We need our own motor spindle for the small CNC routers we sell to sign shops and joiners. They cut wood, plastics and some aluminium, often for a full shift in a dusty 35 °C room, and they don't want pumps and hoses. So: a square, air-cooled router spindle, 2.2 kW, running anywhere from 8,000 to 24,000 rpm. Losing up to 5% of speed in a heavy cut is fine. We'd build about 3,000 a year and I want a factory cost around €350.

It has to drop onto the machines as they are. The carriage plate is flat, with six M6 clearance holes in two rows 40 mm apart, three to a row at 50 mm pitch, and two 5 mm dowels 100 mm apart midway between the rows, level with the end holes. The cutter axis sits 46.5 mm off the plate. Keep it under 330 mm long (plug aside), 95 mm wide and 8.5 kg, and nothing, plug and cable included, may stand more than 165 mm off the plate. The drive gives three-phase 380 V at up to 400 Hz on a plain volts-per-hertz curve and has a thermistor input. Its cable ends in a size 3A rectangular plug with five pins and earth. Customers own ER20 collets with M25 x 1.5 nuts, use shanks up to 13 mm, and change tools by hand with open spanners, pulling up to 80 N m on the nut.

Reckon on 300 N sideways at the collet and 200 N up the axis. Run-out in the taper must be 0.01 mm or better and the rotor balanced to G2.5 at full speed, or the cut edges show it. The motor itself should be IP54, and nobody should be able to get a finger into anything turning at the back end.

## Design

**Getting 2.2 kW into the carriage's space**

The torque is small: 2,200 W at 2,513 rad/s is 0.88 N m. That argues for making the power at cutter speed. A 3,000 rpm motor with a belt would need 7 N m, eight times as much, and motor iron grows roughly with torque. My core and rotor iron come to about 1.8 kg; eight times that is 14 kg against a limit of 8.5. A fast motor coupled to a separate spindle cartridge adds at least one 12 mm bearing and some 30 mm of coupling, which takes 299 mm to 341. So the motor shaft carries the cutter itself.

At 400 Hz only a two-pole motor reaches 24,000 rpm. A permanent-magnet motor would be smaller, but it wants a drive that tracks the rotor, and ours follows a plain volts-per-hertz curve. I take a squirrel-cage induction motor and accept some slip.

The stator core is 72 mm outside, 40 mm bore and 100 mm long, with 18 slots. With 72 turns a phase, 219 V at 400 Hz needs 1.8 mWb a pole. Half of that passes through about 6.7 mm of iron behind the slots, which gives roughly 1.4 T. The rotor is 39.4 mm across, so the air gap is 0.3 mm. Its 14 bars twist by 20°, one stator slot pitch, to smooth the torque. Both cores are stamped from 0.35 mm electrical steel, because thicker sheet heats too much at 400 Hz.

The cage is copper, with bars 4.7 mm across brazed to end rings of 5.5 x 8.5 mm. One cast in A356 with 4.2 mm bars would be cheaper, but it conducts only about 40% as well. I estimate 72 W lost in it cold, and hot it would cost 12% of the speed in the heaviest cuts at 8,000 rpm. Copper with a quarter more section loses 72 / (2.5 x 1.25) = 23 W. At full speed the end rings' own spin stresses them to about 20 MPa, against some 50 MPa that copper softened by brazing can take.

**Air that never meets the winding**

Blowing shop air through the winding cools best, but it carries wood dust into it, and IP54 rules that out. The motor is closed, and air runs along its outside. A square body round a round stator leaves four corners free, so I put a finned duct in each, about 190 mm² apiece. Losses of about 300 W into an estimated 12 l/s warm the air by 300 / (1.2 x 1,005 x 0.012) = 21 K.

A separate electric fan would cool equally well at all speeds. But three phases, earth and two thermistor leads use all six contacts of the plug, so it would need its own cable, and it costs more. The fan goes on the shaft's tail: 56 mm, glass-filled nylon, moulded over a brass bush.

The body is a 6063 extrusion, 82 x 93 x 176 mm. The ducts come free with the section, where a casting would need four long cores and a billet a great deal of milling. 3,000 bodies take 528 m of section a year, enough to pay for a die. Steel would add about 2.5 kg and break the mass limit. The extrusion needs even walls and machining stock in the bore and on the mounting face. The M6 threads are 11 mm deep; 20 mm off centre the wall is thick enough to leave 1.3 mm between hole and bore.

The core is shrunk in with 0.08 mm of interference. Aluminium outgrows steel by 11 millionths per kelvin, so the grip is gone at 0.08 / (72 x 0.000011) = 100 K above room temperature. A dog-point screw in a keyway therefore stops the core from turning.

**Holding the cutter still**

The ER20 cone is ground straight into the shaft; a separate chuck would add a joint and its run-out. At the nose sit two 7005 angular contact bearings of P4 grade, back to back with a 10 mm spacer pair between them. At the rear a 6002 floats. One sprung bearing at each end would be cheaper, but then only the spring would resist a cutter that pulls itself down into the work.

The 300 N acts 70.7 mm ahead of the middle of the pair, and the rear bearing is 181.5 mm behind it. That puts 117 N on the rear bearing and 417 N on the pair. The shaft's bending stress peaks near 16 MPa, so stiffness and the collet size set its diameters, not strength. It is 42CrMo4, nitrided and then ground.

The bearings come greased for life with non-contact seals, which saves an oil supply. A lock nut clamps the inner rings and a cap nips the outer ones by 0.03 mm. The nut runs 0.3 mm clear inside the cap, which keeps dust out without rubbing. Both bearing seats are steel, so their bores follow the rings as they warm. If the shaft warms by 60 K more than the body, its 160 mm between the bearings grows 0.12 mm; the rear wave washer has 1.2 mm to give.

G2.5 at this speed allows a 1 µm offset, or 1.9 g mm for a rotor of about 1.9 kg. A steel ring at each end of the rotor takes trim screws in twelve tapped holes.

The connector is a bought elbow facing rearwards. A socket facing up would stack the plug, some 50 mm long, and the cable's bend on top of the block, past 165 mm.

**Building it**

Slots are lined with aramid paper, wound, wedged and varnished, with the thermistor in the end turns. The stator drops into the heated body, the dog screw goes in, and the leads come up through a pocket and a grommet. Straight copper bars go into the rotor stack, which is twisted by 20° before the end rings are brazed to them. The rotor is bored, then shrunk on the shaft between its balance rings, ground outside and balanced. The rear bearing follows, then front seat, bearing pair, cap and lock nut. This cartridge goes in from the front; rear seat, fan and cover close the back. The earth wire, elbow and insert come next, and the collet in its nut last.

**Where it stands**

- Power, and speed within 5% at 24,000 rpm: to be tested. I estimate 1.0% slip cold and about 1.3% hot.
- Speed within 5% lower down: to be tested. On a plain volts-per-hertz curve full torque would cost a hot motor with the cast cage about 0.04 x 24,000 = 960 rpm at any speed, which is 12% at 8,000. The copper cage, with 2.5 times the conductivity and a quarter more section, makes that 12% / (2.5 x 1.25) = 3.8%. The winding's resistance, which I put at 1.2 ohms a phase hot, takes about 6 V of the 73 V there at 5 A. That costs 8% of the flux and raises the slip to 3.8% / 0.92² = 4.5%.
- Full shift at 35 °C from 8,000 rpm: to be tested. The fan slows with the shaft, and I expect long runs below 6,000 rpm to overheat it. The winding's temperature at 8,000 rpm, on a third of the air, has to be worked out.
- 300 N sideways: met in the shaft, where notches could treble 16 MPa to 48, against some 300 for endless bending. 200 N up the axis: carried, against a static rating of some 8 kN, but with 38 N of preload one bearing of the pair unloads at about 110 N, so the shaft is less stiff endways beyond that. The bearings' life under both loads, and the need for more preload, are still to be calculated.
- 80 N m on the nut: met in torsion, with about 70 MPa of shear, against some 400 at yield, in the 2 mm wall at the front end of the shaft's flats; the collet's wedging load on the cone comes on top and is to be tested. Tools change with 20 and 30 mm spanners.
- Run-out 0.01 mm: to be tested; cone and journals are ground to aim at 0.005.
- G2.5: to be tested on each rotor as it is balanced, and again on the finished spindle, as fan, collet and nut go on later.
- Mass: met, 7.6 kg of 8.5. Length: met, 299 mm of 330. Width: met, 82 mm of 95. Height off the plate: met without the plug, 146 mm of 165 with the connector's lever at the top of its swing. The plug's axis is at 107 mm; plug and cable must be checked against the 58 mm above it.
- Carriage plate, plug, drive and collets: met, with six M6 at 40 x 50 mm, dowels 100 mm apart, axis at 46.5 mm, five pins and earth, 380 V at 400 Hz, and 13.2 mm for shanks.
- IP54: to be tested. O-rings seal both seats, but at the shaft there are only narrow gaps and non-contact seals, with no air purge.
- Fingers: met, the grille's gaps are 5.2 mm against a 12 mm test finger.
- €350: not costed. The extruded body, the shaft-driven fan, the cage motor without a position sensor and the greased bearings serve it; the brazed copper cage costs more than a cast one.

design.py (build123d, millimetres) builds the pieces and their assembly, and ends with product, the parts list, where each made piece names the folder of its shop programs. Its other words: bodies: what moves as one, the first standing still; joins: how the copies of a body hold; joints: a tree, each at 0 in the pose drawn; after: joints that move first; holds_by: the pair that keeps a setting, or hand, or load; flexible: thin and springy; stops: copies that meet at the end of a range; order: each copy with the way it comes from, and how far; show: about six seconds of the product at work; stands: false if it is held, hung or bolted down; mounted: what a wall, door or bench holds; comes_out: pulls right out; along: threaded on before the wire is fixed; part_of: the larger machine; in_place: wound, tied or threaded where it sits; yearly: how many are made in a year; spec: the ratings, loads, sizes and flows of such a product; turn: leaves its place by turning; harnesses: wires and cables with their ends, holds and runs, cut to length. Part 1 of 2:

FILE: design.py
"""Square air-cooled router spindle: 2.2 kW, 380 V, 400 Hz, 24000 rpm, ER20."""
import math

from build123d import *


# Body. Stations (_AT) are measured along the axis from its rear face.
WIDTH, HEIGHT, LENGTH, CORNER = 82, 93, 176, 2.5
CHANNEL, CHANNEL_DEEP = 33, 1
BORE, BORE_EDGE, BORE_LEAD, SKIN = 72, 0.5, 1.2, 2.5  # stator seat, its lead-in and the outer wall
STOP_BORE, STOP_LONG, STOP_RELIEF = 71, 2, 0.4  # the shoulder that the stator is shrunk in against
DUCT_FROM, DUCT_CORE, FIN, FIN_TO = (52, 36), 78, 2.5, 50.5  # four finned corner ducts
END_HOLES = (30, 79)  # screws of fan cover and front seat
REAR_CIRCLE, BOSS = 82, 9  # screws of the rear seat
FOOT_HOLES, FOOT_ROWS = (50, 3), 40  # M6 mounting holes underneath: pitch and count
DOWEL, DOWEL_DEEP = 5, 6  # two H7 holes in the milled mounting face, in line with the axis
LEAD_AT, LEAD_HOLE, LEAD_WALL = 23, 10, 6  # under the connector
POCKET_AT, POCKET_LONG, POCKET_FLAT, POCKET_D = 11, 18, 8, 20  # in the bore: it takes the leads round the end turns to their hole
EARTH_AT, EARTH_OFF, EARTH_TAP = 32, -5.5, (3.3, 7.5, 8.7)  # blind M4 under the connector
TAPS = {3: (2.5, 7, 8.5), 4: (3.3, 13, 16), 5: (4.2, 15, 18), 6: (5, 11, 13.5)}  # drill, thread depth, hole depth
CLEAR = {4: 4.5, 5: 5.5}
COUNTERBORE = {4: (7.5, 4.3), 5: (9, 5.2)}

# Motor: two poles, 18 slots, 14 bars
CORE_AT, STACK, STATOR_BORE, AIR_GAP, SHRINK = 42, 100, 40, 0.3, 0.08
SLOTS, TOOTH, SLOT_MOUTH, SLOT_IN, SLOT_OUT, SLOT_R = 18, 2.4, 2, 21, 29.2, 1
PAPER, LAP, CUFF = 0.25, 2.5, 3  # the U of each wedge laps inside its liner, and both stand out of the core
KEYWAY, DOG, DOG_LONG = (4, 1), (2.5, 2), 10  # a dog point in the core's keyway holds it when heat eases the fit
DOG_AT, DOG_R = CORE_AT + STACK / 2, BORE / 2 - KEYWAY[1]
COIL_ID, COIL_OD, COIL_END = 47.5, 64, 20
PHASE_BORES, PHASE_WIDE = (53, 58.5), 18  # papers between the three tiers of the end turns
SENSOR, SENSOR_AT = (3, 10), 28  # thermistor, bedded in the rear end turns on the side away from the phase leads
ROTOR_OD, ROTOR_BORE = STATOR_BORE - 2 * AIR_GAP, 22
BARS, BAR_D, BAR_CIRCLE, SKEW = 14, 4.7, 33.5, 20
END_RING = (28, 39, 8.5)  # bore, outside, length
RING_OD, RING_HUB, RING_THICK, RING_LONG, FRONT_RING_BORE = 39, 27, 6, 15, ROTOR_BORE + 1
TRIM, TRIM_LONG, TRIM_HOLES, TRIM_CIRCLE = 3, 5, 12, 33  # tapped holes for trim screws in each balance ring

# Bearings and their seats
FRONT_BRG, REAR_BRG = (25, 47, 12), (15, 32, 9)  # 7005C and 6002: bore, outside, width
FRONT_BRG_AT, SPACER, REAR_BRG_AT, WAVE = 175, 10, 6, 1.6
CLAMP_AT = FRONT_BRG_AT + 2 * FRONT_BRG[2] + SPACER
INNER_SPACER, OUTER_SPACER = (25.04, 31), (40, 46.96)
SPIGOT, SPIGOT_D = 8, BORE - 0.03
SEAL_CORD, SEAL_ROOT, SEAL_GROOVE = 1.5, 69.6, (4.5, 6.5)  # O-ring on each spigot, squeezed 20 %
RING_LAND, CAP_SPIGOT = 42.4, FRONT_BRG[1] - 0.1  # shoulder and cap touch the outer rings only
REAR_FLANGE, REAR_DISC, REAR_HUB, REAR_POCKET, REAR_WALL, REAR_UNDERCUT = 6, 68, 44, 26, 2.5, 0.5
REAR_NUT = (25, 8)

# Nose
NOSE_D, NOSE, FLANGE_D, FLANGE = 74, 36, 78, 8
EAR_TOP, EAR_WIDE, EAR_SLOPE, EAR_ROOT = 45, 38, 25, 7
CAP_AT, CAP = LENGTH + NOSE + 0.03, 7.5  # the cap's spigot is ground to nip the outer rings by this gap, which its screws close
CAP_CIRCLE = 60  # screws of the cap
LOCK_SLEEVE, LOCK_OD, LOCK_STEP, LOCK_LONG, MAZE = 32, 44, 6, 17, 0.3  # labyrinth nut
SLINGERS, SLINGER = (7, 9), 1  # grooves in its rim, inside the cap, throw off dust and mist
LOCK_SCREW_AT = 13  # two radial screws lock it
PIN_HOLE, PIN_DEEP, PIN_CIRCLE = 4, 5, 35  # for a pin spanner

# ER20 to DIN 6499: shaft cone, collet and nut
MOUTH_AT, ER, ER_ANGLE, ER_THREAD, ER_PITCH = 251.5, 20, 8, 25, 1.5
ER_TAPER, ER_FACE = math.tan(math.radians(ER_ANGLE)), math.tan(math.radians(30))
SHANK_ROOM = (13.2, 36)  # for shanks to 13
COLLET_LONG, COLLET_D, COLLET_NOSE, COLLET_GROOVE, COLLET_NECK, COLLET_GAUGE = 31.5, 21, 4.8, 2.8, 17.4, 11.2
SHANK, SLITS, SLIT, SLIT_WEB = 8, 6, 0.6, 4  # six slits from each end
NUT_AT, NUT_D, NUT_LONG, NUT_FLATS, NUT_HEX, NUT_RUNOUT, NUT_TURN = 243.5, 34, 19, 30, 13, 3, 6
LIP_BORE, LIP_OFF, LIP, LIP_LEAD, SEAT_D = 20.7, 0.8, 1.1, 0.3, 19  # the collet's head clicks through this eccentric lip
NUT_RECESS, RECESS_OFF = 23.4, -0.3  # the recess lies off centre the other way, and balances the lip
LIP_ROOM = 1.1  # behind the lip: closing 1 mm, the collet sinks 0.9 into the nut and the nut runs on 4.4

# Shaft
TAIL_AT, FAN_AT, TAIL_D, NECK_D, CENTRE = -21, -9, 10, 12, 6.7
REAR_THREAD_AT, SHOULDER_D, COLLAR_D, COLLAR_NECK = -3, 19, 30, (28, 8)
CORE_END = CORE_AT + STACK
COLLAR_AT = CORE_END + RING_LONG
FLATS_AT, FLATS_LONG, FLATS = 227, 10, 20
LAND = (23, FLATS_AT - 0.5, FLATS_AT + FLATS_LONG + 1)  # the flats lie on a plain land, under the root of the threads
JOURNALS = [(TAIL_D + 0.02, TAIL_AT, FAN_AT),  # press fit
            (REAR_BRG[0] + 0.005, REAR_BRG_AT, REAR_BRG_AT + REAR_BRG[2]),  # k5
            (ROTOR_BORE + 0.04, CORE_AT - RING_LONG, CORE_END),  # shrink fit
            (FRONT_RING_BORE + 0.04, CORE_END, COLLAR_AT),  # shrink fit
            (FRONT_BRG[0] + 0.005, FRONT_BRG_AT, CLAMP_AT)]  # k5
RELIEFS = [*[(round(d) - 0.5, end - 1.5, end) for d, _, end in JOURNALS[:-1]], (13.4, REAR_BRG_AT - 2.5, REAR_BRG_AT),
           (24.5, FRONT_BRG_AT, FRONT_BRG_AT + 2), (22.8, CLAMP_AT, CLAMP_AT + 3), LAND]

# Radial fan, moulded on a knurled brass bush that is pressed on the tail and clamped
FAN_D, FAN_HUB, FAN_PLATE, FAN_HIGH, BLADES, BLADE, FAN_EYE = 56, 19, 2.5, 20, 9, 2.3, 46
BUSH_OD, BUSH_LONG, FAN_WASHER = 14, FAN_AT - TAIL_AT + 0.5, 1.6

# Fan cover: a domed, leaning shell with a sunk grille
WALL, DOME_R, DOME_TOP, COVER_STEP = 2.5, 168, 38.4, 0.5
SIDE_LEAN, TOP_LEAN, CHANNEL_LEAN = 6.5, 2.5, 11
GRILLE_D, GRILLE_TOP, GRILLE_FLOOR, INLET = 55, 36, 33.8, 34
GRILLE_BARS, GRILLE_PITCH, GRILLE_BAR, GRILLE_EYE = 6, 7, 1.8, (5.5, 9.5)
WELL_D, WELL_FLOOR = 8, 3

# Connector, size 3A, measured from the middle of its mouth, which lies over the body's rear face
PLUG_UP, ELBOW, ELBOW_LONG, INSERT, INSERT_OUT, INSERT_IN = 14, 24, 38.5, 21, 7, 16
PLUG_SCREW_AT, PLUG_SCREWS, PLUG_FLANGE, PLUG_SUNK = 26.5, 30, 3, 1.2
GASKET, GASKET_FREE = 1, 1.2  # squeezed 17 %
STUD_AT, STUD_D, LEVER_IN, LEVER_T, INSERT_SCREW_AT = 7, 5.5, 13, 1, 10.5
PIN_PITCH, LEVER_SWING = (5.8, 8), 123
PIN_END, CRIMP = INSERT_IN - 1.5, (1.3, 6)  # the contacts' crimp barrels end inside the insert

# Wiring. Places on the rear end turns (_TURN) are in degrees from the top, toward -y
WELD_TURN, LACE_TURNS, SENSOR_LACE_TURN = 120, (80, 40), -40  # each lacing passes between two coil sides, at a tooth
COIL_BACK, COIL_R, TIER = CORE_AT - CUFF - COIL_END, (COIL_ID + COIL_OD) / 4, (COIL_OD - COIL_ID) / 6
PHASE_SLEEVE, SENSOR_SLEEVE = 4, 2.6

# Earth tag: a crimp ring to DIN 46234 with its barrel bent up, under a spring washer
TAG_RING, TAG_T, TAG_BEND, TAG_ANGLE, TAG_NECK = (4.3, 8), 0.8, 5, 45, 2
TAG_BARREL, EARTH_WASHER = (1.6, 5), (4.1, 7.6, 0.9)  # bore and length; bore, outside and thickness

ON_BASE = (Align.CENTER, Align.CENTER, Align.MIN)


def turned(profile, mode=Mode.ADD):
    """Revolves a list of (diameter, z) about Z."""
    return revolve(Face(Wire.make_polygon([(d / 2, 0, z) for d, z in profile])), Axis.Z, mode=mode)


def ring(bore, outside, long, edge=0.3):
    return [(bore, edge), (bore + 2 * edge, 0), (outside - 2 * edge, 0), (outside, edge),
            (outside, long - edge), (outside - 2 * edge, long), (bore + 2 * edge, long), (bore, long - edge)]


def blind_hole(d, deep, mouth=None, mouth_deep=0):
    """A drilled hole down from z = 0, with the drill's point and a wider mouth."""
    return [(0, 0), (mouth or d, 0), *([(mouth, -mouth_deep), (d, -mouth_deep)] if mouth else []), (d, -deep), (0, -deep - 0.18 * d)]


def tapped(size, places, tap=None):
    drill, threaded, deep = tap or TAPS[size]
    hole = turned(blind_hole(drill, deep, size, threaded), Mode.PRIVATE)
    with Locations(*places):
        add(hole, mode=Mode.SUBTRACT)


def end_holes():
    return GridLocations(*END_HOLES, 2, 2).local_locations


def diagonals(circle):
    return PolarLocations(circle / 2, 4, 45).local_locations


def body_section(bore, stock=0):
    with BuildSketch() as ducts:
        RectangleRounded(WIDTH - 2 * SKIN, HEIGHT - 2 * SKIN, 1.5)
        Circle(DUCT_CORE / 2, mode=Mode.SUBTRACT)
        Rectangle(DUCT_FROM[0], HEIGHT, mode=Mode.SUBTRACT)
        Rectangle(WIDTH, DUCT_FROM[1], mode=Mode.SUBTRACT)
        with Locations(*diagonals(REAR_CIRCLE)):
            Circle(BOSS / 2 + 1, mode=Mode.SUBTRACT)
            SlotCenterPoint((0, 0), (FIN_TO - REAR_CIRCLE / 2 - FIN / 2, 0), FIN, mode=Mode.SUBTRACT)
        fillet([v for v in ducts.vertices() if math.hypot(v.X, v.Y) < FIN_TO - FIN or abs(v.X) < DUCT_FROM[0] / 2 + 0.1], 0.8)
    with BuildSketch() as section:
        RectangleRounded(WIDTH, HEIGHT, CORNER)
        with PolarLocations(WIDTH / 2, 2):
            Trapezoid(CHANNEL + 2 * CHANNEL_DEEP, 2 * CHANNEL_DEEP, 45, rotation=90, mode=Mode.SUBTRACT)
        if stock:  # on the mounting face
            with Locations((0, -HEIGHT / 2)):
                Rectangle(WIDTH - 2 * CORNER, 2 * stock)
        Circle(bore / 2, mode=Mode.SUBTRACT)
        add(ducts.sketch, mode=Mode.SUBTRACT)
    return section.sketch


FOOT = [(side * FOOT_ROWS / 2, LENGTH / 2 + (k - 1) * FOOT_HOLES[0]) for side in (-1, 1) for k in range(FOOT_HOLES[1])]
TOP = [(-PLUG_SCREWS / 2, PLUG_SCREW_AT), (PLUG_SCREWS / 2, PLUG_SCREW_AT)]
POCKET_UP = HEIGHT / 2 - LEAD_WALL - POCKET_D / 2
DOWELS = [(0, FOOT[0][1]), (0, FOOT[-1][1])]
BORE_MOUTH = [(BORE + 2 * BORE_EDGE, 0), (BORE, BORE_LEAD)]
STATOR_SEAT = [*[(d, LENGTH - z) for d, z in BORE_MOUTH], (BORE, CORE_AT + 3), (BORE + 2 * STOP_RELIEF, CORE_AT + 1.5), (BORE + 2 * STOP_RELIEF, CORE_AT),
               (STOP_BORE, CORE_AT), (STOP_BORE, CORE_AT - STOP_LONG), (BORE, CORE_AT - 3 * STOP_LONG)]


def make_body():
    section = body_section(STOP_BORE - 1)
    with BuildPart() as body:
        extrude(section, LENGTH)
        turned([(0, LENGTH), *STATOR_SEAT, *BORE_MOUTH[::-1], (0, 0)], Mode.SUBTRACT)
        tapped(5, [Pos(Z=LENGTH) * at for at in end_holes()])
        tapped(4, [Rot(180, 0, 0) * at for at in end_holes() + diagonals(REAR_CIRCLE)])
        tapped(6, [Pos(x, -HEIGHT / 2, z) * Rot(90, 0, 0) for x, z in FOOT])
        tapped(3, [Pos(x, HEIGHT / 2, z) * Rot(-90, 0, 0) for x, z in TOP])
        tapped(4, [Pos(EARTH_OFF, HEIGHT / 2, EARTH_AT) * Rot(-90, 0, 0)], EARTH_TAP)
        with BuildSketch(Plane.XY.offset(POCKET_AT)), Locations((0, POCKET_UP)):
            SlotCenterToCenter(POCKET_FLAT, POCKET_D)
        extrude(amount=POCKET_LONG, mode=Mode.SUBTRACT)
        with Locations(Pos(0, HEIGHT / 2, LEAD_AT) * Rot(-90, 0, 0)):
            Hole(LEAD_HOLE / 2, HEIGHT / 2)
        with Locations(Pos(0, -HEIGHT / 2, DOG_AT) * Rot(90, 0, 0)):
            Hole(2, HEIGHT / 2)  # M4
        dowel = turned(blind_hole(DOWEL - 0.2, DOWEL_DEEP + 1, DOWEL, DOWEL_DEEP), Mode.PRIVATE)
        with Locations(*[Pos(x, -HEIGHT / 2, z) * Rot(90, 0, 0) for x, z in DOWELS]):
            add(dowel, mode=Mode.SUBTRACT)
    return body.part


def slot_half(at, inset=0):
    """Half the width of a stator slot between parallel teeth."""
    half = math.pi / SLOTS
    return at * math.tan(half) - (TOOTH / 2 + inset) / math.cos(half)


def slot(start, inset=0):
    end = SLOT_OUT - inset
    with BuildSketch() as room:
        Polygon((start, -slot_half(start, inset)), (end, -slot_half(end, inset)), (end, slot_half(end, inset)), (start, slot_half(start, inset)), align=None)
        fillet(room.vertices().group_by(Axis.X)[-1], SLOT_R - inset)
    return room.sketch


def wedge_outline(inset=0):
    start, end = SLOT_IN + inset, SLOT_IN + LAP
    with BuildSketch() as outline:
        Polygon(*[(at, side * slot_half(at, PAPER + inset)) for at, side in ((start, -1), (end, -1), (end, 1), (start, 1))], align=None)
        fillet(outline.vertices().group_by(Axis.X)[0], 2 * PAPER - inset)
    return outline.sketch


def make_stator_core(stock=0):
    room = slot(SLOT_IN)
    with BuildPart() as core:
        with BuildSketch():
            Circle((BORE + SHRINK) / 2 + stock)
            Circle(STATOR_BORE / 2 - stock, mode=Mode.SUBTRACT)
            with PolarLocations(0, SLOTS):
                add(room, mode=Mode.SUBTRACT)
            with PolarLocations(SLOT_IN, SLOTS):
                Rectangle(4, SLOT_MOUTH, mode=Mode.SUBTRACT)
            with Locations((0, -BORE / 2)):  # behind a tooth
                Rectangle(KEYWAY[0], 2 * KEYWAY[1], mode=Mode.SUBTRACT)
        extrude(amount=STACK)
    return core.part


def through_slot(outside, inside):
    with BuildPart() as paper:
        with BuildSketch(Plane.XY.offset(-CUFF)):
            add(outside)
            add(inside, mode=Mode.SUBTRACT)
        extrude(amount=STACK + 2 * CUFF)
    return paper.part


def make_slot_liner():
    return through_slot(slot(SLOT_IN), slot(SLOT_IN - 1, PAPER))


def make_slot_wedge():
    return through_slot(wedge_outline(), wedge_outline(PAPER))


def make_phase_paper(bore):  # its ends overlap
    with BuildPart() as paper:
        Cylinder(bore / 2 + PAPER, PHASE_WIDE, align=ON_BASE)
        Hole(bore / 2)
    return paper.part


def make_inner_phase_paper():
    return make_phase_paper(PHASE_BORES[0])


def make_outer_phase_paper():
    return make_phase_paper(PHASE_BORES[1])


PHASE_PLACES = [Pos(Z=STACK + CUFF + COIL_END - PHASE_WIDE), Pos(Z=-CUFF - COIL_END)]


def make_winding():
    bundle = slot(SLOT_IN + LAP, PAPER) + wedge_outline(PAPER)
    papers = [make_phase_paper(bore) for bore in PHASE_BORES]
    with BuildPart() as winding:
        with BuildSketch(Plane.XZ):  # laced end turns
            with Locations(*[((COIL_OD + COIL_ID) / 4, z) for z in (-CUFF - COIL_END / 2, STACK + CUFF + COIL_END / 2)]):
                Rectangle((COIL_OD - COIL_ID) / 2, COIL_END)
            fillet([v for v in vertices() if not -COIL_END < v.Y < STACK + COIL_END], 2)
        revolve(axis=Axis.Z)
        with BuildSketch(Plane.XY.offset(-CUFF)):
            with PolarLocations(0, SLOTS):
                add(bundle)
        extrude(amount=STACK + 2 * CUFF)
        with Locations(*PHASE_PLACES):
            add(papers, mode=Mode.SUBTRACT)
        with Locations((COIL_OD / 2, 0, SENSOR_AT - CORE_AT)):
            Cylinder(SENSOR[0] / 2, SENSOR[1], align=ON_BASE, mode=Mode.SUBTRACT)
    return winding.part


def rotor_bars():
    bar = Solid.extrude_linear_with_rotation(Face(Wire.make_circle(BAR_D / 2, Plane((BAR_CIRCLE / 2, 0, 0)))), (0, 0, 0), (0, 0, STACK), SKEW)
    return [at * bar for at in PolarLocations(0, BARS).local_locations]


def make_rotor_core(stock=0):
    bars = rotor_bars()
    with BuildPart() as core:
        Cylinder(ROTOR_OD / 2 + stock, STACK, align=ON_BASE)
        Hole(ROTOR_BORE / 2 - stock)
        add(bars, mode=Mode.SUBTRACT)
    return core.part


def rotor_ring(face, end):
    bore, outside, _ = END_RING
    return turned([(bore, face), (outside, face), (outside, end), (bore, end)], Mode.PRIVATE)


def make_rotor_cage():  # bars and end rings, drawn as one piece, as brazed
    bars, long = rotor_bars(), END_RING[2]
    with BuildPart() as cage:
        add([rotor_ring(0, -long), rotor_ring(STACK, STACK + long), *bars])
    return cage.part


RING_OUT = [(RING_HUB - 1, RING_LONG), (RING_HUB, RING_LONG - 0.5), (RING_HUB, RING_THICK), (RING_OD - 1, RING_THICK), (RING_OD, RING_THICK - 0.5), (RING_OD, 0)]
TRIM_PLACES = PolarLocations(TRIM_CIRCLE / 2, TRIM_HOLES).local_locations


def ring_bore(d):
    return [(d + 1, RING_LONG), (d, RING_LONG - 0.5), (d, 0)]


def make_balance_ring(bore=ROTOR_BORE):
    with BuildPart() as balance:
        turned(RING_OUT + ring_bore(bore)[::-1])
        with Locations(*TRIM_PLACES):
            Hole(TRIM / 2)  # M3
    return balance.part


def make_front_balance_ring():  # its bore passes freely over the rotor's seat
    return make_balance_ring(FRONT_RING_BORE)


def shaft_tail(stock=0, under=0):
    """stock: a side, for grinding. under: the threads' allowance."""
    fan, rear, rotor, balance = (d + 2 * stock for d, _, _ in JOURNALS[:-1])
    shoulder, seat, crest, (neck, neck_long) = JOURNALS[1][2], JOURNALS[2][1], REAR_BRG[0] - under, COLLAR_NECK
    return [(fan - 1, TAIL_AT), (fan, TAIL_AT + 0.5), (fan, FAN_AT), (NECK_D, FAN_AT), (NECK_D, REAR_THREAD_AT),
            (crest - 1.6, REAR_THREAD_AT), (crest, REAR_THREAD_AT + 0.8), (crest, REAR_BRG_AT - 2), (rear, REAR_BRG_AT - 0.5), (rear, shoulder),
            (SHOULDER_D, shoulder), (SHOULDER_D, seat - 1), (ROTOR_BORE - 1, seat - 1), (rotor, seat), (rotor, CORE_END), (balance, CORE_END + 0.5), (balance, COLLAR_AT),
            (neck, COLLAR_AT), (neck, COLLAR_AT + neck_long), (COLLAR_D, COLLAR_AT + neck_long + 1), (COLLAR_D, FRONT_BRG_AT)]


def shaft_nose(stock=0, under=0):
    front, crest = JOURNALS[-1][0] + 2 * stock, ER_THREAD - under
    return [(crest - 2, MOUTH_AT), (crest, MOUTH_AT - 1), (crest, CLAMP_AT + 2.5), (front, CLAMP_AT + 0.5), (front, FRONT_BRG_AT + stock)]


def shaft_cone(stock=0):
    return [(ER - 2 * stock, MOUTH_AT), (SHANK_ROOM[0], MOUTH_AT - (ER - 2 * stock - SHANK_ROOM[0]) / 2 / ER_TAPER)]


def make_shaft():
    with BuildPart() as shaft:
        turned([(0, TAIL_AT), *shaft_tail(), *shaft_nose()[::-1], (0, MOUTH_AT)])
        for d, start, end in RELIEFS:
            turned([(d, start), (COLLAR_D, start), (COLLAR_D, end), (d, end)], Mode.SUBTRACT)
        turned([(0, MOUTH_AT), *shaft_cone(), *[(d, MOUTH_AT + z) for d, z in blind_hole(*SHANK_ROOM)[2:]]], Mode.SUBTRACT)  # ER20 chuck cone
        with Locations((0, FLATS, FLATS_AT), (0, -FLATS, FLATS_AT)):
            Box(COLLAR_D, FLATS, FLATS_LONG, align=ON_BASE, mode=Mode.SUBTRACT)
        turned([(0, TAIL_AT), (CENTRE, TAIL_AT), (0, TAIL_AT + CENTRE / 2 / math.tan(math.radians(30)))], Mode.SUBTRACT)  # centre hole DIN 332-D M4
        tapped(4, [Pos(Z=TAIL_AT) * Rot(180, 0, 0)])
    return shaft.part


def front_flange():
    foot = EAR_WIDE / 2 + EAR_TOP * math.tan(math.radians(EAR_SLOPE))
    with BuildSketch() as flange:
        Polygon((foot, 0), (EAR_WIDE / 2, EAR_TOP), (-EAR_WIDE / 2, EAR_TOP), (-foot, 0), (-EAR_WIDE / 2, -EAR_TOP), (EAR_WIDE / 2, -EAR_TOP), align=None)
        Rectangle(2 * WIDTH, FLANGE_D / 2, mode=Mode.SUBTRACT)
        Circle(FLANGE_D / 2)
        fillet([v for v in flange.vertices() if abs(v.Y) < EAR_TOP - 1 and abs(v.Y) > 1], EAR_ROOT)
        fillet([v for v in flange.vertices() if abs(v.Y) > EAR_TOP - 1], 1.5)
    return flange.sketch


SEAT_FLOOR = FRONT_BRG_AT - LENGTH


def front_seat_bore(stock=0):
    seat, floor = FRONT_BRG[1] - 2 * stock, SEAT_FLOOR + stock
    return [(seat + 1, NOSE), (seat, NOSE - 0.5), (seat, floor), (RING_LAND, floor), (RING_LAND, SEAT_FLOOR - 1), (COLLAR_D + 1, SEAT_FLOOR - 1), (COLLAR_D + 1, -SPIGOT)]


def spigot(long, stock=0):
    d = SPIGOT_D + 2 * stock
    return [(d - 1, long), (d, long - math.copysign(0.5, long)), (d, 0)]


def seal_groove(way):
    start, end = (way * z for z in SEAL_GROOVE)
    turned([(SEAL_ROOT, start), (BORE, start), (BORE, end), (SEAL_ROOT, end)], Mode.SUBTRACT)


NOSE_OUT = [(NOSE_D - 0.6, NOSE), (NOSE_D, NOSE - 0.3), (NOSE_D, FLANGE)]


def make_front_seat():
    flange = front_flange()
    with BuildPart() as seat:
        extrude(flange, FLANGE)
        turned([(0, -SPIGOT), *spigot(-SPIGOT), *NOSE_OUT[::-1], (0, NOSE)])
        turned([(0, NOSE), *front_seat_bore(), (0, -SPIGOT)], Mode.SUBTRACT)  # housing seat 7005
        seal_groove(-1)
        with Locations(*[Pos(Z=FLANGE) * at for at in end_holes()]):
            CounterBoreHole(CLEAR[5] / 2, COUNTERBORE[5][0] / 2, COUNTERBORE[5][1], FLANGE)
        tapped(4, [Pos(Z=NOSE) * at for at in diagonals(CAP_CIRCLE)])
    return seat.part


CAP_FOOT, CAP_STEP = CLAMP_AT - CAP_AT, CLAMP_AT + LOCK_STEP - 0.5 - CAP_AT
CAP_BACK = [(CAP_SPIGOT - 0.6, CAP_FOOT), (CAP_SPIGOT, CAP_FOOT + 0.3), (CAP_SPIGOT, 0), (NOSE_D - 0.6, 0), (NOSE_D, 0.3), (NOSE_D, CAP - 0.5)]
CAP_BACK_IN = [(RING_LAND, CAP_FOOT), (RING_LAND, CAP_FOOT + 2), (LOCK_SLEEVE + 2 * MAZE, CAP_FOOT + 2), (LOCK_SLEEVE + 2 * MAZE, CAP_STEP)]
CAP_FRONT_IN = [(LOCK_OD + 2 * MAZE, CAP), (LOCK_OD + 2 * MAZE, CAP_STEP)]


def make_front_cap():
    with BuildPart() as cap:
        turned([*CAP_BACK, (NOSE_D - 1, CAP), *CAP_FRONT_IN, *CAP_BACK_IN[::-1]])
        with Locations(*[Pos(Z=CAP) * at for at in diagonals(CAP_CIRCLE)]):
            CounterBoreHole(CLEAR[4] / 2, COUNTERBORE[4][0] / 2, COUNTERBORE[4][1], CAP)
    return cap.part


def make_inner_spacer():
    with BuildPart() as spacer:
        Cylinder(INNER_SPACER[1] / 2, SPACER, align=ON_BASE)
        Hole(INNER_SPACER[0] / 2)
    return spacer.part


def make_outer_spacer():
    with BuildPart() as spacer:
        Cylinder(OUTER_SPACER[1] / 2, SPACER, align=ON_BASE)
        Hole(OUTER_SPACER[0] / 2)
    return spacer.part


LOCK_OUT = [(LOCK_SLEEVE - 1, 0), (LOCK_SLEEVE, 0.5), (LOCK_SLEEVE, LOCK_STEP), (LOCK_OD, LOCK_STEP), (LOCK_OD, LOCK_LONG - 0.5), (LOCK_OD - 1, LOCK_LONG)]


def make_lock_nut():
    with BuildPart() as nut:
        turned([(ER_THREAD, 0), *LOCK_OUT, (ER_THREAD, LOCK_LONG)])  # M25 x 1.5
        root = LOCK_OD - 2 * SLINGER
        for z in SLINGERS:
            turned([(root, z), (LOCK_OD, z), (LOCK_OD, z + SLINGER), (root, z + SLINGER)], Mode.SUBTRACT)
        hole = turned(blind_hole(PIN_HOLE, PIN_DEEP), Mode.PRIVATE)
        with Locations(*[Pos(Z=LOCK_LONG) * at for at in diagonals(PIN_CIRCLE)]):
            add(hole, mode=Mode.SUBTRACT)
        with Locations(Pos(Z=LOCK_SCREW_AT) * Rot(0, 90, 0)):
            Hole(2)  # M4
    return nut.part


def rear_flange():
    with BuildSketch() as flange:
        Circle(REAR_DISC / 2)
        for angle in (45, -45):
            SlotCenterToCenter(REAR_CIRCLE, BOSS, rotation=angle)
        fillet([v for v in flange.vertices() if math.hypot(v.X, v.Y) < REAR_DISC / 2 + 0.1 and abs(v.Y) > 1], 6.5)
    return flange.sketch


HUB_TOP = REAR_BRG_AT + REAR_BRG[2] + 1
REAR_HUB_OUT = [(REAR_HUB - 1, HUB_TOP), (REAR_HUB, HUB_TOP - 0.5), (REAR_HUB, SPIGOT)]


def rear_seat_bore(stock=0):
    seat, floor, back = REAR_BRG[1] + 0.015 - 2 * stock, REAR_BRG_AT - WAVE, REAR_WALL - REAR_FLANGE  # G6: the outer ring slides
    return [(seat + 1, HUB_TOP), (seat, HUB_TOP - 0.5), (seat, floor), (REAR_POCKET, floor), (REAR_POCKET, back), (NECK_D + 0.5, back), (NECK_D + 0.5, -REAR_FLANGE)]


def make_rear_seat():
    flange = rear_flange()
    with BuildPart() as seat:
        turned([(0, HUB_TOP), *REAR_HUB_OUT, *spigot(SPIGOT), (HEIGHT, 0), (HEIGHT, -REAR_FLANGE), (0, -REAR_FLANGE)])
        with BuildSketch(Plane.XY.offset(-REAR_FLANGE)):  # air windows between four ears
            Circle(HEIGHT)
            add(flange, mode=Mode.SUBTRACT)
        extrude(amount=REAR_FLANGE + REAR_UNDERCUT, mode=Mode.SUBTRACT)
        turned([(0, HUB_TOP), *rear_seat_bore(), (0, -REAR_FLANGE)], Mode.SUBTRACT)  # housing seat 6002
        seal_groove(1)
        with Locations(*diagonals(REAR_CIRCLE)):
            Hole(CLEAR[4] / 2)
    return seat.part


# The collet and its nut are bought. They are drawn with z = 0 at the shaft's mouth.
COLLET_FRONT, COLLET_BACK = COLLET_GAUGE, COLLET_GAUGE - COLLET_LONG
GROOVE = (COLLET_FRONT - COLLET_NOSE - COLLET_GROOVE, COLLET_FRONT - COLLET_NOSE)
NUT_BACK = NUT_AT - MOUTH_AT
NUT_FRONT, LIP_AT = NUT_BACK + NUT_LONG, GROOVE[0] + LIP_ROOM


def cone_d(z):
    return ER + 2 * z * ER_TAPER


def face_d(z):
    return COLLET_D - 2 * (z - GROOVE[1]) * ER_FACE


def make_collet():
    with BuildPart() as collet:
        turned([(SHANK, COLLET_BACK), (cone_d(COLLET_BACK), COLLET_BACK), (cone_d(GROOVE[0]), GROOVE[0]), (COLLET_NECK, GROOVE[0]),
                (COLLET_NECK, GROOVE[1]), (COLLET_D, GROOVE[1]), (face_d(COLLET_FRONT), COLLET_FRONT), (SHANK, COLLET_FRONT)])
        for start, turn in ((COLLET_BACK + SLIT_WEB, 0), (COLLET_BACK - SLIT_WEB, 180 / SLITS)):
            with Locations((0, 0, start)), PolarLocations(0, SLITS // 2, turn, 180):
                Box(2 * COLLET_D, SLIT, COLLET_LONG, align=ON_BASE, mode=Mode.SUBTRACT)
    return collet.part


SEAT_AT = GROOVE[1] + (COLLET_D - SEAT_D) / 2 / ER_FACE
NUT_OUT = [(NUT_D - 2, NUT_BACK), (NUT_D, NUT_BACK + 1), (NUT_D, NUT_FRONT - 0.6), (NUT_FLATS - 0.5, NUT_FRONT)]
NUT_RELIEF = (ER_THREAD + 0.4, LIP_AT - 2.7, LIP_AT)


def make_collet_nut():
    relief, start, _ = NUT_RELIEF
    with BuildPart() as nut:
        turned([*NUT_OUT, (face_d(NUT_FRONT), NUT_FRONT), (SEAT_D, SEAT_AT),
                (SEAT_D, LIP_AT), (relief, LIP_AT), (relief, start), (ER_THREAD, start), (ER_THREAD, NUT_BACK)])  # M25 x 1.5
        with Locations((LIP_OFF, 0, LIP_AT)):
            Cylinder(LIP_BORE / 2, LIP, align=ON_BASE, mode=Mode.SUBTRACT)
            Cone(LIP_BORE / 2 + LIP_LEAD, LIP_BORE / 2, LIP_LEAD, align=ON_BASE, mode=Mode.SUBTRACT)
        with Locations((RECESS_OFF, 0, LIP_AT + LIP)):
            Cylinder(NUT_RECESS / 2, SEAT_AT - LIP_AT - LIP, align=ON_BASE, mode=Mode.SUBTRACT)
        with BuildSketch(Plane.XZ):
            with Locations((NUT_FLATS / 2, NUT_FRONT)):
                RectangleRounded(NUT_D, 2 * NUT_HEX, NUT_RUNOUT, align=(Align.MIN, Align.CENTER))
        flat = extrude(amount=NUT_D / 2, both=True, mode=Mode.PRIVATE)
        with PolarLocations(0, 6):
            add(flat, mode=Mode.SUBTRACT)
    return nut.part


BUSH_BORE = [(TAIL_D + 0.6, BUSH_LONG), (TAIL_D, BUSH_LONG - 0.3), (TAIL_D, 0.3), (TAIL_D + 0.6, 0)]


def make_fan_bush():
    with BuildPart() as bush:
        turned([*BUSH_BORE, (BUSH_OD, 0), (BUSH_OD, BUSH_LONG)])
    return bush.part


def make_fan():
    tip = FAN_D / 2 - 1
    with BuildPart() as fan:
        with BuildSketch() as star:  # the blades hang on the hub, which carries their pull
            Circle(FAN_HUB / 2)
            with PolarLocations(tip / 2, BLADES):
                SlotOverall(tip, BLADE)
            fillet([v for v in star.vertices() if math.hypot(v.X, v.Y) < FAN_HUB], 0.8)
        extrude(amount=FAN_HIGH, taper=1)
        Cylinder(FAN_D / 2, FAN_PLATE, align=ON_BASE)
        fillet(fan.faces().filter_by(Plane.XY).filter_by_position(Axis.Z, FAN_PLATE, FAN_PLATE)[0].inner_wires()[0].edges(), 0.6)
        turned([(0, BUSH_LONG), (FAN_HUB + 2, BUSH_LONG), (FAN_EYE, FAN_HIGH), (0, FAN_HIGH)], Mode.SUBTRACT)  # 10 mm from the grille's face behind its openings
        Hole(BUSH_OD / 2)
    return fan.part


def cover_section(z, inset):
    lean = lambda angle: z * math.tan(math.radians(angle))
    half = WIDTH / 2 - COVER_STEP - inset
    with BuildSketch(Plane.XY.offset(z)) as section:
        RectangleRounded(2 * (half - lean(SIDE_LEAN)), HEIGHT - 2 * (COVER_STEP + inset + lean(TOP_LEAN)), 1 if inset else CORNER)
        with PolarLocations(half - CHANNEL_DEEP - lean(CHANNEL_LEAN), 2):
            Rectangle(WIDTH, CHANNEL - 0.6 + 2 * (inset + lean(1)), align=(Align.MIN, Align.CENTER), mode=Mode.SUBTRACT)
        channel = section.vertices().filter_by(lambda v: abs(v.Y) < CHANNEL).group_by(lambda v: round(abs(v.X), 3))
        fillet(channel[-1 if inset else 0], 0.7)
    return section.sketch


def cover_block(inset=0):
    sections = [cover_section(z, inset) for z in (0, DOME_TOP + 1)]
    with BuildPart() as block:
        loft(sections, ruled=True)
        with Locations(Pos(Z=DOME_TOP - DOME_R) * Rot(0, 90, 0)):
            Sphere(DOME_R - inset, mode=Mode.INTERSECT)
        fillet(block.faces().filter_by(GeomType.SPHERE).edges(), 0.6 if inset else 0.8)
    return block.part


def cover_room():
    """The hollow of the cover, less the screw bosses and the plateau under the grille."""
    block, under = cover_block(WALL), GRILLE_FLOOR - WALL
    with BuildPart() as room:
        add(block)
        turned([(0, under), (GRILLE_D + 3, under), (GRILLE_D + 13, DOME_TOP), (0, DOME_TOP)], Mode.SUBTRACT)
        boss = turned([(0, 0), (WELL_D + 3, 0), (WELL_D + 4, DOME_TOP), (0, DOME_TOP)], Mode.PRIVATE)
        with Locations(*end_holes()):
            add(boss, mode=Mode.SUBTRACT)
    return room.part


def cover_outside():
    """The cover as if solid, with its grille and screw wells."""
    block, under = cover_block(), GRILLE_FLOOR - WALL
    with BuildPart() as bars:
        with BuildSketch(Plane.XY.offset(under)):
            with GridLocations(0, GRILLE_PITCH, 1, GRILLE_BARS):
                Rectangle(GRILLE_D + 2, GRILLE_BAR)
        extrude(amount=GRILLE_TOP - under, taper=1.5)
        turned([(GRILLE_EYE[0], under), (GRILLE_EYE[1], under), (GRILLE_EYE[1] - 0.3, GRILLE_TOP), (GRILLE_EYE[0] + 0.3, GRILLE_TOP)])
    with BuildPart() as openings:
        turned([(0, under), (INLET, under), (INLET + 0.2, GRILLE_FLOOR), (GRILLE_D - 0.2, GRILLE_FLOOR), (GRILLE_D + 0.2, DOME_TOP), (0, DOME_TOP)])
        add(bars.part, mode=Mode.SUBTRACT)
        well = turned([(0, 0), (CLEAR[4], 0), (CLEAR[4] + 0.1, WELL_FLOOR), (WELL_D - 0.6, WELL_FLOOR), (WELL_D + 0.1, DOME_TOP), (0, DOME_TOP)], Mode.PRIVATE)
        with Locations(*end_holes()):
            add(well)
    return block - openings.part


def make_fan_cover():
    outside, room = cover_outside(), cover_room()
    with BuildPart() as cover:
        add(outside)
        add(room, mode=Mode.SUBTRACT)
    return cover.part


# Bought parts. Balls and cages are one piece with the inner rings

def make_front_outer_ring():
    _, outside, wide = FRONT_BRG
    with BuildPart() as race:
        turned([(38.6, 0), *ring(0, outside, wide, 0.6)[2:6], (42, wide), (42, wide / 2), (38.6, wide / 2)])
        for z in (0.3, wide - 0.8):  # seals
            turned([(33.1, z), (43, z), (43, z + 0.5), (33.1, z + 0.5)])
        with Locations((0, 0, wide / 2)):
            Torus(18, 3.3, mode=Mode.SUBTRACT)
    return race.part


def make_front_inner_ring():
    bore, _, wide = FRONT_BRG
    with BuildPart() as race:
        turned(ring(bore, 32.8, wide))
        turned([(34.5, 1), (37.5, 1), (37.5, wide - 1), (34.5, wide - 1)])  # cage
        with Locations((0, 0, wide / 2)), PolarLocations(18, 15):
            Sphere(3.2)
    return race.part


def make_rear_inner_ring():
    bore, _, wide = REAR_BRG
    with BuildPart() as race:
        turned(ring(bore, 20.4, wide))
        with Locations((0, 0, wide / 2)), PolarLocations(11.75, 9):
            Sphere(2.38)
    return race.part


def make_rear_outer_ring():
    _, outside, wide = REAR_BRG
    with BuildPart() as race:
        turned(ring(26.6, outside, wide))
        for z in (0.5, wide - 1):  # seals
            turned([(20.8, z), (27, z), (27, z + 0.5), (20.8, z + 0.5)])
        with Locations((0, 0, wide / 2)):
            Torus(11.75, 2.42, mode=Mode.SUBTRACT)
    return race.part


def make_wave_washer():
    sheet, wave = 0.4, (WAVE - 0.4) / 2
    turns = [math.radians(10 * k) for k in range(36)]
    rims = [Edge.make_spline([(d / 2 * math.cos(a), d / 2 * math.sin(a), wave + wave * math.cos(3 * a)) for a in turns], periodic=True) for d in (26.4, 31.6)]
    with BuildPart() as washer:
        extrude(Face.make_surface_from_curves(*rims), sheet, dir=(0, 0, 1))
    return washer.part


def make_rear_nut():
    outside, long = REAR_NUT
    with BuildPart() as nut:
        turned([(REAR_BRG[0], 0), (21, 0), (outside, 2), (outside, long), (REAR_BRG[0], long)])
        with PolarLocations(outside / 2, 3, 60):
            Box(4, 3, 3 * long, mode=Mode.SUBTRACT)
    return nut.part


def make_cap_screw(d, long):
    head, key = {4: (7, 3), 5: (8.5, 4)}[d]
    with BuildPart() as screw:
        turned([(0, -long), (d - 0.9, -long), (d, 0.5 - long), (d, 0), (head, 0), (head, d - 0.4), (head - 0.8, d), (0, d)])
        with BuildSketch(Plane.XY.offset(d)):
            RegularPolygon(key / 2, 6, major_radius=False)
        extrude(amount=-0.55 * d, mode=Mode.SUBTRACT)
    return screw.part


def make_pan_screw(long, head=5.6, high=2.4, d=3):
    with BuildPart() as screw:
        turned([(0, -long), (d - 0.7, -long), (d, 0.4 - long), (d, 0), (head, 0), (head, high), (0, high)])
        fillet(screw.edges().group_by(Axis.Z)[-1], high / 2)
        with Locations((0, 0, high)), PolarLocations(0, 2, 0, 180):
            Box(3, 0.7, high, mode=Mode.SUBTRACT)
    return screw.part


def make_fan_washer():  # bears on the bush, clear of the shaft's end
    with BuildPart() as washer:
        Cylinder(6, FAN_WASHER, align=ON_BASE)
        Hole(4.3 / 2)
    return washer.part


def make_set_screw(long, tip, tip_long):
    with BuildPart() as screw:
        turned([(0, 0), (tip, 0), (tip, tip_long), (3.2, tip_long), (4, tip_long + 0.4), (4, long - 0.4), (3.2, long), (0, long)])
        with BuildSketch(Plane.XY.offset(long)):
            RegularPolygon(1, 6, major_radius=False)
        extrude(amount=-2.5, mode=Mode.SUBTRACT)
    return screw.part


def make_trim_screw():
    with BuildPart() as screw:
        turned([(0, 0), (TRIM, 0), (TRIM, 0.35 - TRIM_LONG), (TRIM - 0.7, -TRIM_LONG), (0, -TRIM_LONG)])
        with BuildSketch():
            RegularPolygon(0.75, 6, major_radius=False)
        extrude(amount=-2, mode=Mode.SUBTRACT)
    return screw.part


def make_seat_seal():
    with BuildPart() as seal:
        Torus((SEAL_ROOT + BORE) / 4, SEAL_CORD / 2)  # stretched into its groove
    return seal.part


def make_thermistor():
    with BuildPart() as sensor:
        Cylinder(SENSOR[0] / 2, SENSOR[1], align=ON_BASE)
        fillet(sensor.edges().group_by(Axis.Z)[-1], 1)
    return sensor.part


TAG_TAIL = Pos(Y=TAG_BEND) * Rot(X=TAG_ANGLE)
TAG_MOUTH = TAG_TAIL * Pos(0, TAG_NECK + TAG_BARREL[1], TAG_BARREL[0] / 2 + TAG_T) * Rot(X=-90)
EARTH_SEAT = Pos(EARTH_AT, EARTH_OFF, HEIGHT)


def make_earth_tag():
    (hole, outside), (bore, long) = TAG_RING, TAG_BARREL
    from_root = (Align.CENTER, Align.MIN, Align.MIN)
    with BuildPart() as tag:
        Cylinder(outside / 2, TAG_T, align=ON_BASE)
        Box(bore + TAG_T, TAG_BEND, TAG_T, align=from_root)
        Hole(hole / 2)
        with Locations(TAG_TAIL):
            Box(bore + TAG_T, TAG_NECK, TAG_T, align=from_root)
        with BuildSketch(Plane(TAG_MOUTH)):
            Circle(bore / 2 + TAG_T)
            Circle(bore / 2, mode=Mode.SUBTRACT)
        extrude(amount=-long)
    return tag.part


def make_earth_washer():
    bore, outside, thick = EARTH_WASHER
    with BuildPart() as washer:
        Cylinder(outside / 2, thick, align=ON_BASE)
        Hole(bore / 2)
        Box(outside, 0.3, thick, align=(Align.MIN, Align.CENTER, Align.MIN), mode=Mode.SUBTRACT)
    return washer.part


def make_lead_grommet():
    with BuildPart() as grommet:
        turned([(LEAD_HOLE - 2, 1), (LEAD_HOLE + 2, 1), (LEAD_HOLE + 2, 0), (LEAD_HOLE, 0), (LEAD_HOLE, -LEAD_WALL),
                (LEAD_HOLE + 1.2, -LEAD_WALL), (LEAD_HOLE - 0.6, -LEAD_WALL - 1.5), (LEAD_HOLE - 2, -LEAD_WALL - 1.5)])
    return grommet.part


def plug_foot(grow=0):
    half, tip = ELBOW_LONG + 2 - PLUG_SCREW_AT, PLUG_SCREWS / 2 + 6
    with BuildSketch() as foot:
        with Locations((PLUG_SCREW_AT, 0)):
            Polygon((half, -ELBOW / 2), (half, ELBOW / 2), (0, tip), (-half, ELBOW / 2), (-half, -ELBOW / 2), (0, -tip), align=None)
            fillet(foot.vertices(), 4)
            if grow:
                offset(amount=grow)
            Rectangle(INSERT - 1, INSERT - 1, mode=Mode.SUBTRACT)
            with GridLocations(0, PLUG_SCREWS, 1, 2):
                Circle(1.65, mode=Mode.SUBTRACT)
    return foot.sketch


def make_connector_gasket():
    foot = plug_foot(0.4)
    with BuildPart() as gasket:
        extrude(Pos(Z=GASKET - PLUG_UP) * foot, GASKET_FREE, dir=(0, 0, -1))
    return gasket.part


def make_connector_elbow():
    foot = plug_foot()
    with BuildPart() as elbow:
        Box(ELBOW_LONG, ELBOW, ELBOW, align=(Align.MIN, Align.CENTER, Align.CENTER))
        fillet(elbow.edges().filter_by(Axis.X) + elbow.faces().sort_by(Axis.X)[-1].edges().sort_by(Axis.Z)[1:], 2.5)
        extrude(Pos(Z=GASKET - PLUG_UP) * foot, PLUG_FLANGE, dir=(0, 0, 1))
        with BuildSketch(Plane.XZ):  # the lever's studs on their collars
            with Locations((STUD_AT, 0)):
                Circle(4)
        extrude(amount=LEVER_IN, both=True)
        with Locations(Pos(STUD_AT, 0, 0) * Rot(90, 0, 0)):
            Cylinder(STUD_D / 2, 2 * LEVER_IN + 7)
        with BuildSketch(Plane.YZ):
            RectangleRounded(INSERT, INSERT, 2.5)
        extrude(amount=ELBOW_LONG - 2, mode=Mode.SUBTRACT)
        with Locations((PLUG_SCREW_AT, 0, -PLUG_UP)):
            Box(INSERT - 1, INSERT - 1, PLUG_UP, align=ON_BASE, mode=Mode.SUBTRACT)
        with Locations((INSERT_SCREW_AT, 0, ELBOW / 2)):
            CounterBoreHole(1.6, 3.6, 0.8, 2)
        with Locations((PLUG_SCREW_AT, 0, GASKET + PLUG_FLANGE - PLUG_UP)), GridLocations(0, PLUG_SCREWS, 1, 2):
            Hole(2.9, PLUG_SUNK)
    return elbow.part


def make_connector_seal():
    with BuildPart() as seal:
        with BuildSketch(Plane.YZ):
            RectangleRounded(ELBOW + 0.5, ELBOW + 0.5, 4)
            RectangleRounded(INSERT, INSERT, 2.5, mode=Mode.SUBTRACT)
        extrude(amount=-3)
        fillet(seal.faces().sort_by(Axis.X)[0].outer_wire().edges(), 0.8)
    return seal.part


PINS = [(k * PIN_PITCH[0], side * PIN_PITCH[1] / 2) for side in (1, -1) for k in (-1, 0, 1)]


def make_connector_insert():
    with BuildPart() as insert:
        with BuildSketch(Plane.YZ.offset(-INSERT_OUT)):
            RectangleRounded(INSERT, INSERT, 2.5)
            with Locations(*PINS):
                Circle(1, mode=Mode.SUBTRACT)
        extrude(amount=INSERT_OUT + INSERT_IN)
        with BuildSketch(Plane.YZ.offset(-INSERT_OUT)):
            RectangleRounded(INSERT - 3, INSERT - 3, 1.5)
            with Locations((0, 1.5 - INSERT / 2)):  # key
                Rectangle(5, 2, mode=Mode.SUBTRACT)
        extrude(amount=11, mode=Mode.SUBTRACT)
        with Locations((INSERT_SCREW_AT, 0, INSERT / 2)):
            Hole(1.5, 4.5)
    return insert.part


def make_connector_pin(out=5.3):
    with BuildPart() as pin:
        with BuildSketch(Plane.YZ.offset(-out)):
            Circle(1)
        extrude(amount=out + PIN_END)
        fillet(pin.edges().group_by(Axis.X)[0], 0.9)
        with Locations(Plane.YZ.offset(PIN_END)):  # the thermistor's two have a finer barrel
            Hole(CRIMP[0] / 2, CRIMP[1])
    return pin.part


def make_screw_seal():
    with BuildPart() as seal:
        Cylinder(3.5, 0.5, align=ON_BASE)
        Hole(1.5)
    return seal.part

def make_connector_lever():
    back, top, wide = 14.5, 21.8, 2 * (LEVER_IN + LEVER_T)
    with BuildPart() as lever:
        with BuildSketch(Plane.XZ):
            with BuildLine():
                Polyline((1, top), (back, top), (back, ELBOW / 2), (12.4, ELBOW / 2))
                ThreePointArc((12.4, ELBOW / 2), (10.5, 3.5), (4.4, -4.6))
                ThreePointArc((4.4, -4.6), (-4.2, -4), (-3.3, 4.8))
                ThreePointArc((-3.3, 4.8), (0.8, 9.3), (2, 15.4))
                ThreePointArc((2, 15.4), (-3, 14.8), (-6.8, 16.2))
                ThreePointArc((-6.8, 16.2), (-3.5, 20.2), (1, top))
            make_face()
            SlotArc(Edge.make_three_point_arc((4.6, 3.6), (6.7, 7.7), (7.8, 12.6)), 2.2, mode=Mode.SUBTRACT)
            Circle(STUD_D / 2, mode=Mode.SUBTRACT)
        extrude(amount=wide / 2, both=True)
        with Locations((back - LEVER_T, 0, 0)):
            Box(2 * back, 2 * LEVER_IN, 3 * top, align=(Align.MAX, Align.CENTER, Align.CENTER), mode=Mode.SUBTRACT)
        fillet(lever.edges().filter_by(Axis.Z).group_by(Axis.X)[-1], 1.2)
        with BuildSketch(Plane.XZ):  # thumb tab
            with BuildLine():
                ThreePointArc((back, top), (17.4, 26), (24.2, 30.2))
                Line((24.2, 30.2), (23.8, 31.1))
                ThreePointArc((23.8, 31.1), (16.7, 26.7), (back - LEVER_T, top))
                Line((back - LEVER_T, top), (back, top))
            make_face()
        extrude(amount=7.5, both=True)
        fillet(lever.edges().filter_by(GeomType.LINE).filter_by(lambda e: e.length < 2 and e.center().X > 23), 2.5)
    return lever.part


def at(station):
    """A place on the axis, its z toward the nose."""
    return Plane((station, 0, HEIGHT / 2), (0, 1, 0), (1, 0, 0)).location


def back(station):
    return at(station) * Rot(0, 180, 0)


if __name__ == "__main__":
    plug = Pos(0, 0, HEIGHT + PLUG_UP)
    pair = [back(FRONT_BRG_AT + FRONT_BRG[2]), at(CLAMP_AT - FRONT_BRG[2])]  # back to back
    slots = [at(CORE_AT) * turn for turn in PolarLocations(0, SLOTS).local_locations]
    rings = [back(COLLAR_AT), at(CORE_AT - RING_LONG)]
    liner, wedge, trim, pin = make_slot_liner(), make_slot_wedge(), make_trim_screw(), make_connector_pin()
    inner_paper, outer_paper = make_inner_phase_paper(), make_outer_phase_paper()
    outer, inner = make_front_outer_ring(), make_front_inner_ring()
    m4x12, m4x16, m5x16 = make_cap_screw(4, 12), make_cap_screw(4, 16), make_cap_screw(5, 16)
    m3x8, m4x8 = make_pan_screw(8), make_pan_screw(8, head=8, high=3.1, d=4)
    seal, grub, seal_at = make_seat_seal(), make_set_screw(8, 1.9, 0.9), sum(SEAL_GROOVE) / 2
    assembly = Compound(children=[
        at(0) * make_body(),  # Body-1
        at(CORE_AT) * make_stator_core(),  # Stator core-1
        Pos(DOG_AT, 0, HEIGHT / 2 - DOG_R) * Rot(180, 0, 0) * make_set_screw(DOG_LONG, *DOG),  # Stator screw-1
        *[place * liner for place in slots],  # Slot liner
        *[place * wedge for place in slots],  # Slot wedge
        at(CORE_AT) * make_winding(),  # Winding-1
        *[at(CORE_AT) * place * inner_paper for place in PHASE_PLACES],  # Inner phase paper
        *[at(CORE_AT) * place * outer_paper for place in PHASE_PLACES],  # Outer phase paper
        Pos(Y=COIL_OD / 2) * at(SENSOR_AT) * make_thermistor(),  # Thermistor-1
        at(0) * make_shaft(),  # Shaft-1
        at(CORE_AT) * make_rotor_core(),  # Rotor core-1
        at(CORE_AT) * make_rotor_cage(),  # Rotor cage-1
        rings[0] * make_front_balance_ring(),  # Front balance ring-1
        rings[1] * make_balance_ring(),  # Balance ring-1
        *[place * hole * Rot(180, 0, 0) * trim for place in rings for hole in TRIM_PLACES[::TRIM_HOLES // 2]],  # Trim screw
        at(LENGTH) * make_front_seat(),  # Front seat-1
        *[at(station) * seal for station in (LENGTH - seal_at, seal_at)],  # Seat seal
        *[at(LENGTH + FLANGE - COUNTERBORE[5][1]) * place * m5x16 for place in end_holes()],  # Front seat screw
        *[place * outer for place in pair],  # Front outer ring
        *[place * inner for place in pair],  # Front inner ring
        at(FRONT_BRG_AT + FRONT_BRG[2]) * make_inner_spacer(),  # Inner spacer-1
        at(FRONT_BRG_AT + FRONT_BRG[2]) * make_outer_spacer(),  # Outer spacer-1
        at(CAP_AT) * make_front_cap(),  # Front cap-1
        *[at(CAP_AT + CAP - COUNTERBORE[4][1]) * place * m4x12 for place in diagonals(CAP_CIRCLE)],  # Cap screw
        at(CLAMP_AT) * make_lock_nut(),  # Lock nut-1
        *[at(CLAMP_AT + LOCK_SCREW_AT) * place * Rot(0, 90, 0) * grub for place in PolarLocations(ER_THREAD / 2, 2).local_locations],  # Lock screw
        at(MOUTH_AT) * make_collet(),  # Collet-1
        at(MOUTH_AT) * Rot(Z=NUT_TURN) * make_collet_nut(),  # Collet nut-1
        at(REAR_BRG_AT) * make_rear_inner_ring(),  # Rear inner ring-1
        at(REAR_BRG_AT) * make_rear_outer_ring(),  # Rear outer ring-1
        back(REAR_BRG_AT) * make_rear_nut(),  # Rear nut-1
        at(REAR_BRG_AT - WAVE) * make_wave_washer(),  # Wave washer-1
        at(0) * make_rear_seat(),  # Rear seat-1
        *[back(-REAR_FLANGE) * place * m4x16 for place in diagonals(REAR_CIRCLE)],  # Rear seat screw
        back(FAN_AT) * make_fan(),  # Fan-1
        back(FAN_AT) * make_fan_bush(),  # Fan bush-1
        back(FAN_AT - BUSH_LONG) * make_fan_washer(),  # Fan washer-1
        back(FAN_AT - BUSH_LONG - FAN_WASHER) * m4x12,  # Fan screw-1
        back(0) * make_fan_cover(),  # Fan cover-1
        *[back(-WELL_FLOOR) * place * m4x12 for place in end_holes()],  # Cover screw
        Pos(LEAD_AT, 0, HEIGHT) * make_lead_grommet(),  # Lead grommet-1
        EARTH_SEAT * make_earth_tag(),  # Earth tag-1
        EARTH_SEAT * Pos(Z=TAG_T) * make_earth_washer(),  # Earth washer-1
        EARTH_SEAT * Pos(Z=TAG_T + EARTH_WASHER[2]) * m4x8,  # Earth screw-1
        plug * make_connector_gasket(),  # Connector gasket-1
        plug * make_connector_elbow(),  # Connector elbow-1
        plug * make_connector_seal(),  # Connector seal-1
        plug * make_connector_insert(),  # Connector insert-1
        *[plug * Pos(0, *place) * pin for place in PINS if place != PINS[1]],  # Connector pin
        plug * Pos(0, *PINS[1]) * make_connector_pin(6.5),  # Earth pin-1
        plug * Pos(STUD_AT, 0, 0) * make_connector_lever(),  # Connector lever-1
        plug * Pos(INSERT_SCREW_AT, 0, ELBOW / 2 - 0.8) * make_screw_seal(),  # Screw seal-1
        plug * Pos(INSERT_SCREW_AT, 0, ELBOW / 2 - 0.3) * make_pan_screw(5, 5, 1.2),  # Insert screw-1
        *[Pos(PLUG_SCREW_AT, side * PLUG_SCREWS / 2, HEIGHT + GASKET + PLUG_FLANGE - PLUG_SUNK) * m3x8 for side in (-1, 1)],  # Connector screw
    ])


def copies(name, count):
    return [f"{name}-{k + 1}" for k in range(count)]


def made(name, material, finish, **more):
    return {name: {"folder": name.lower().replace(" ", "_"), "material": material, "finish": finish, **more}}


def thread(male, d, pitch, start, end):
    return {"male": male, "d": d, "pitch": pitch, "from": [0, 0, start], "to": [0, 0, end]}


def put(names, way, travel):
    return {"put": names, "from": way, "travel": travel}


def on_coil(turn, behind, r=COIL_R + 1):
    """A place at the back of the rear end turns."""
    return [COIL_BACK - behind, -r * math.sin(math.radians(turn)), AXIS + r * math.cos(math.radians(turn))]
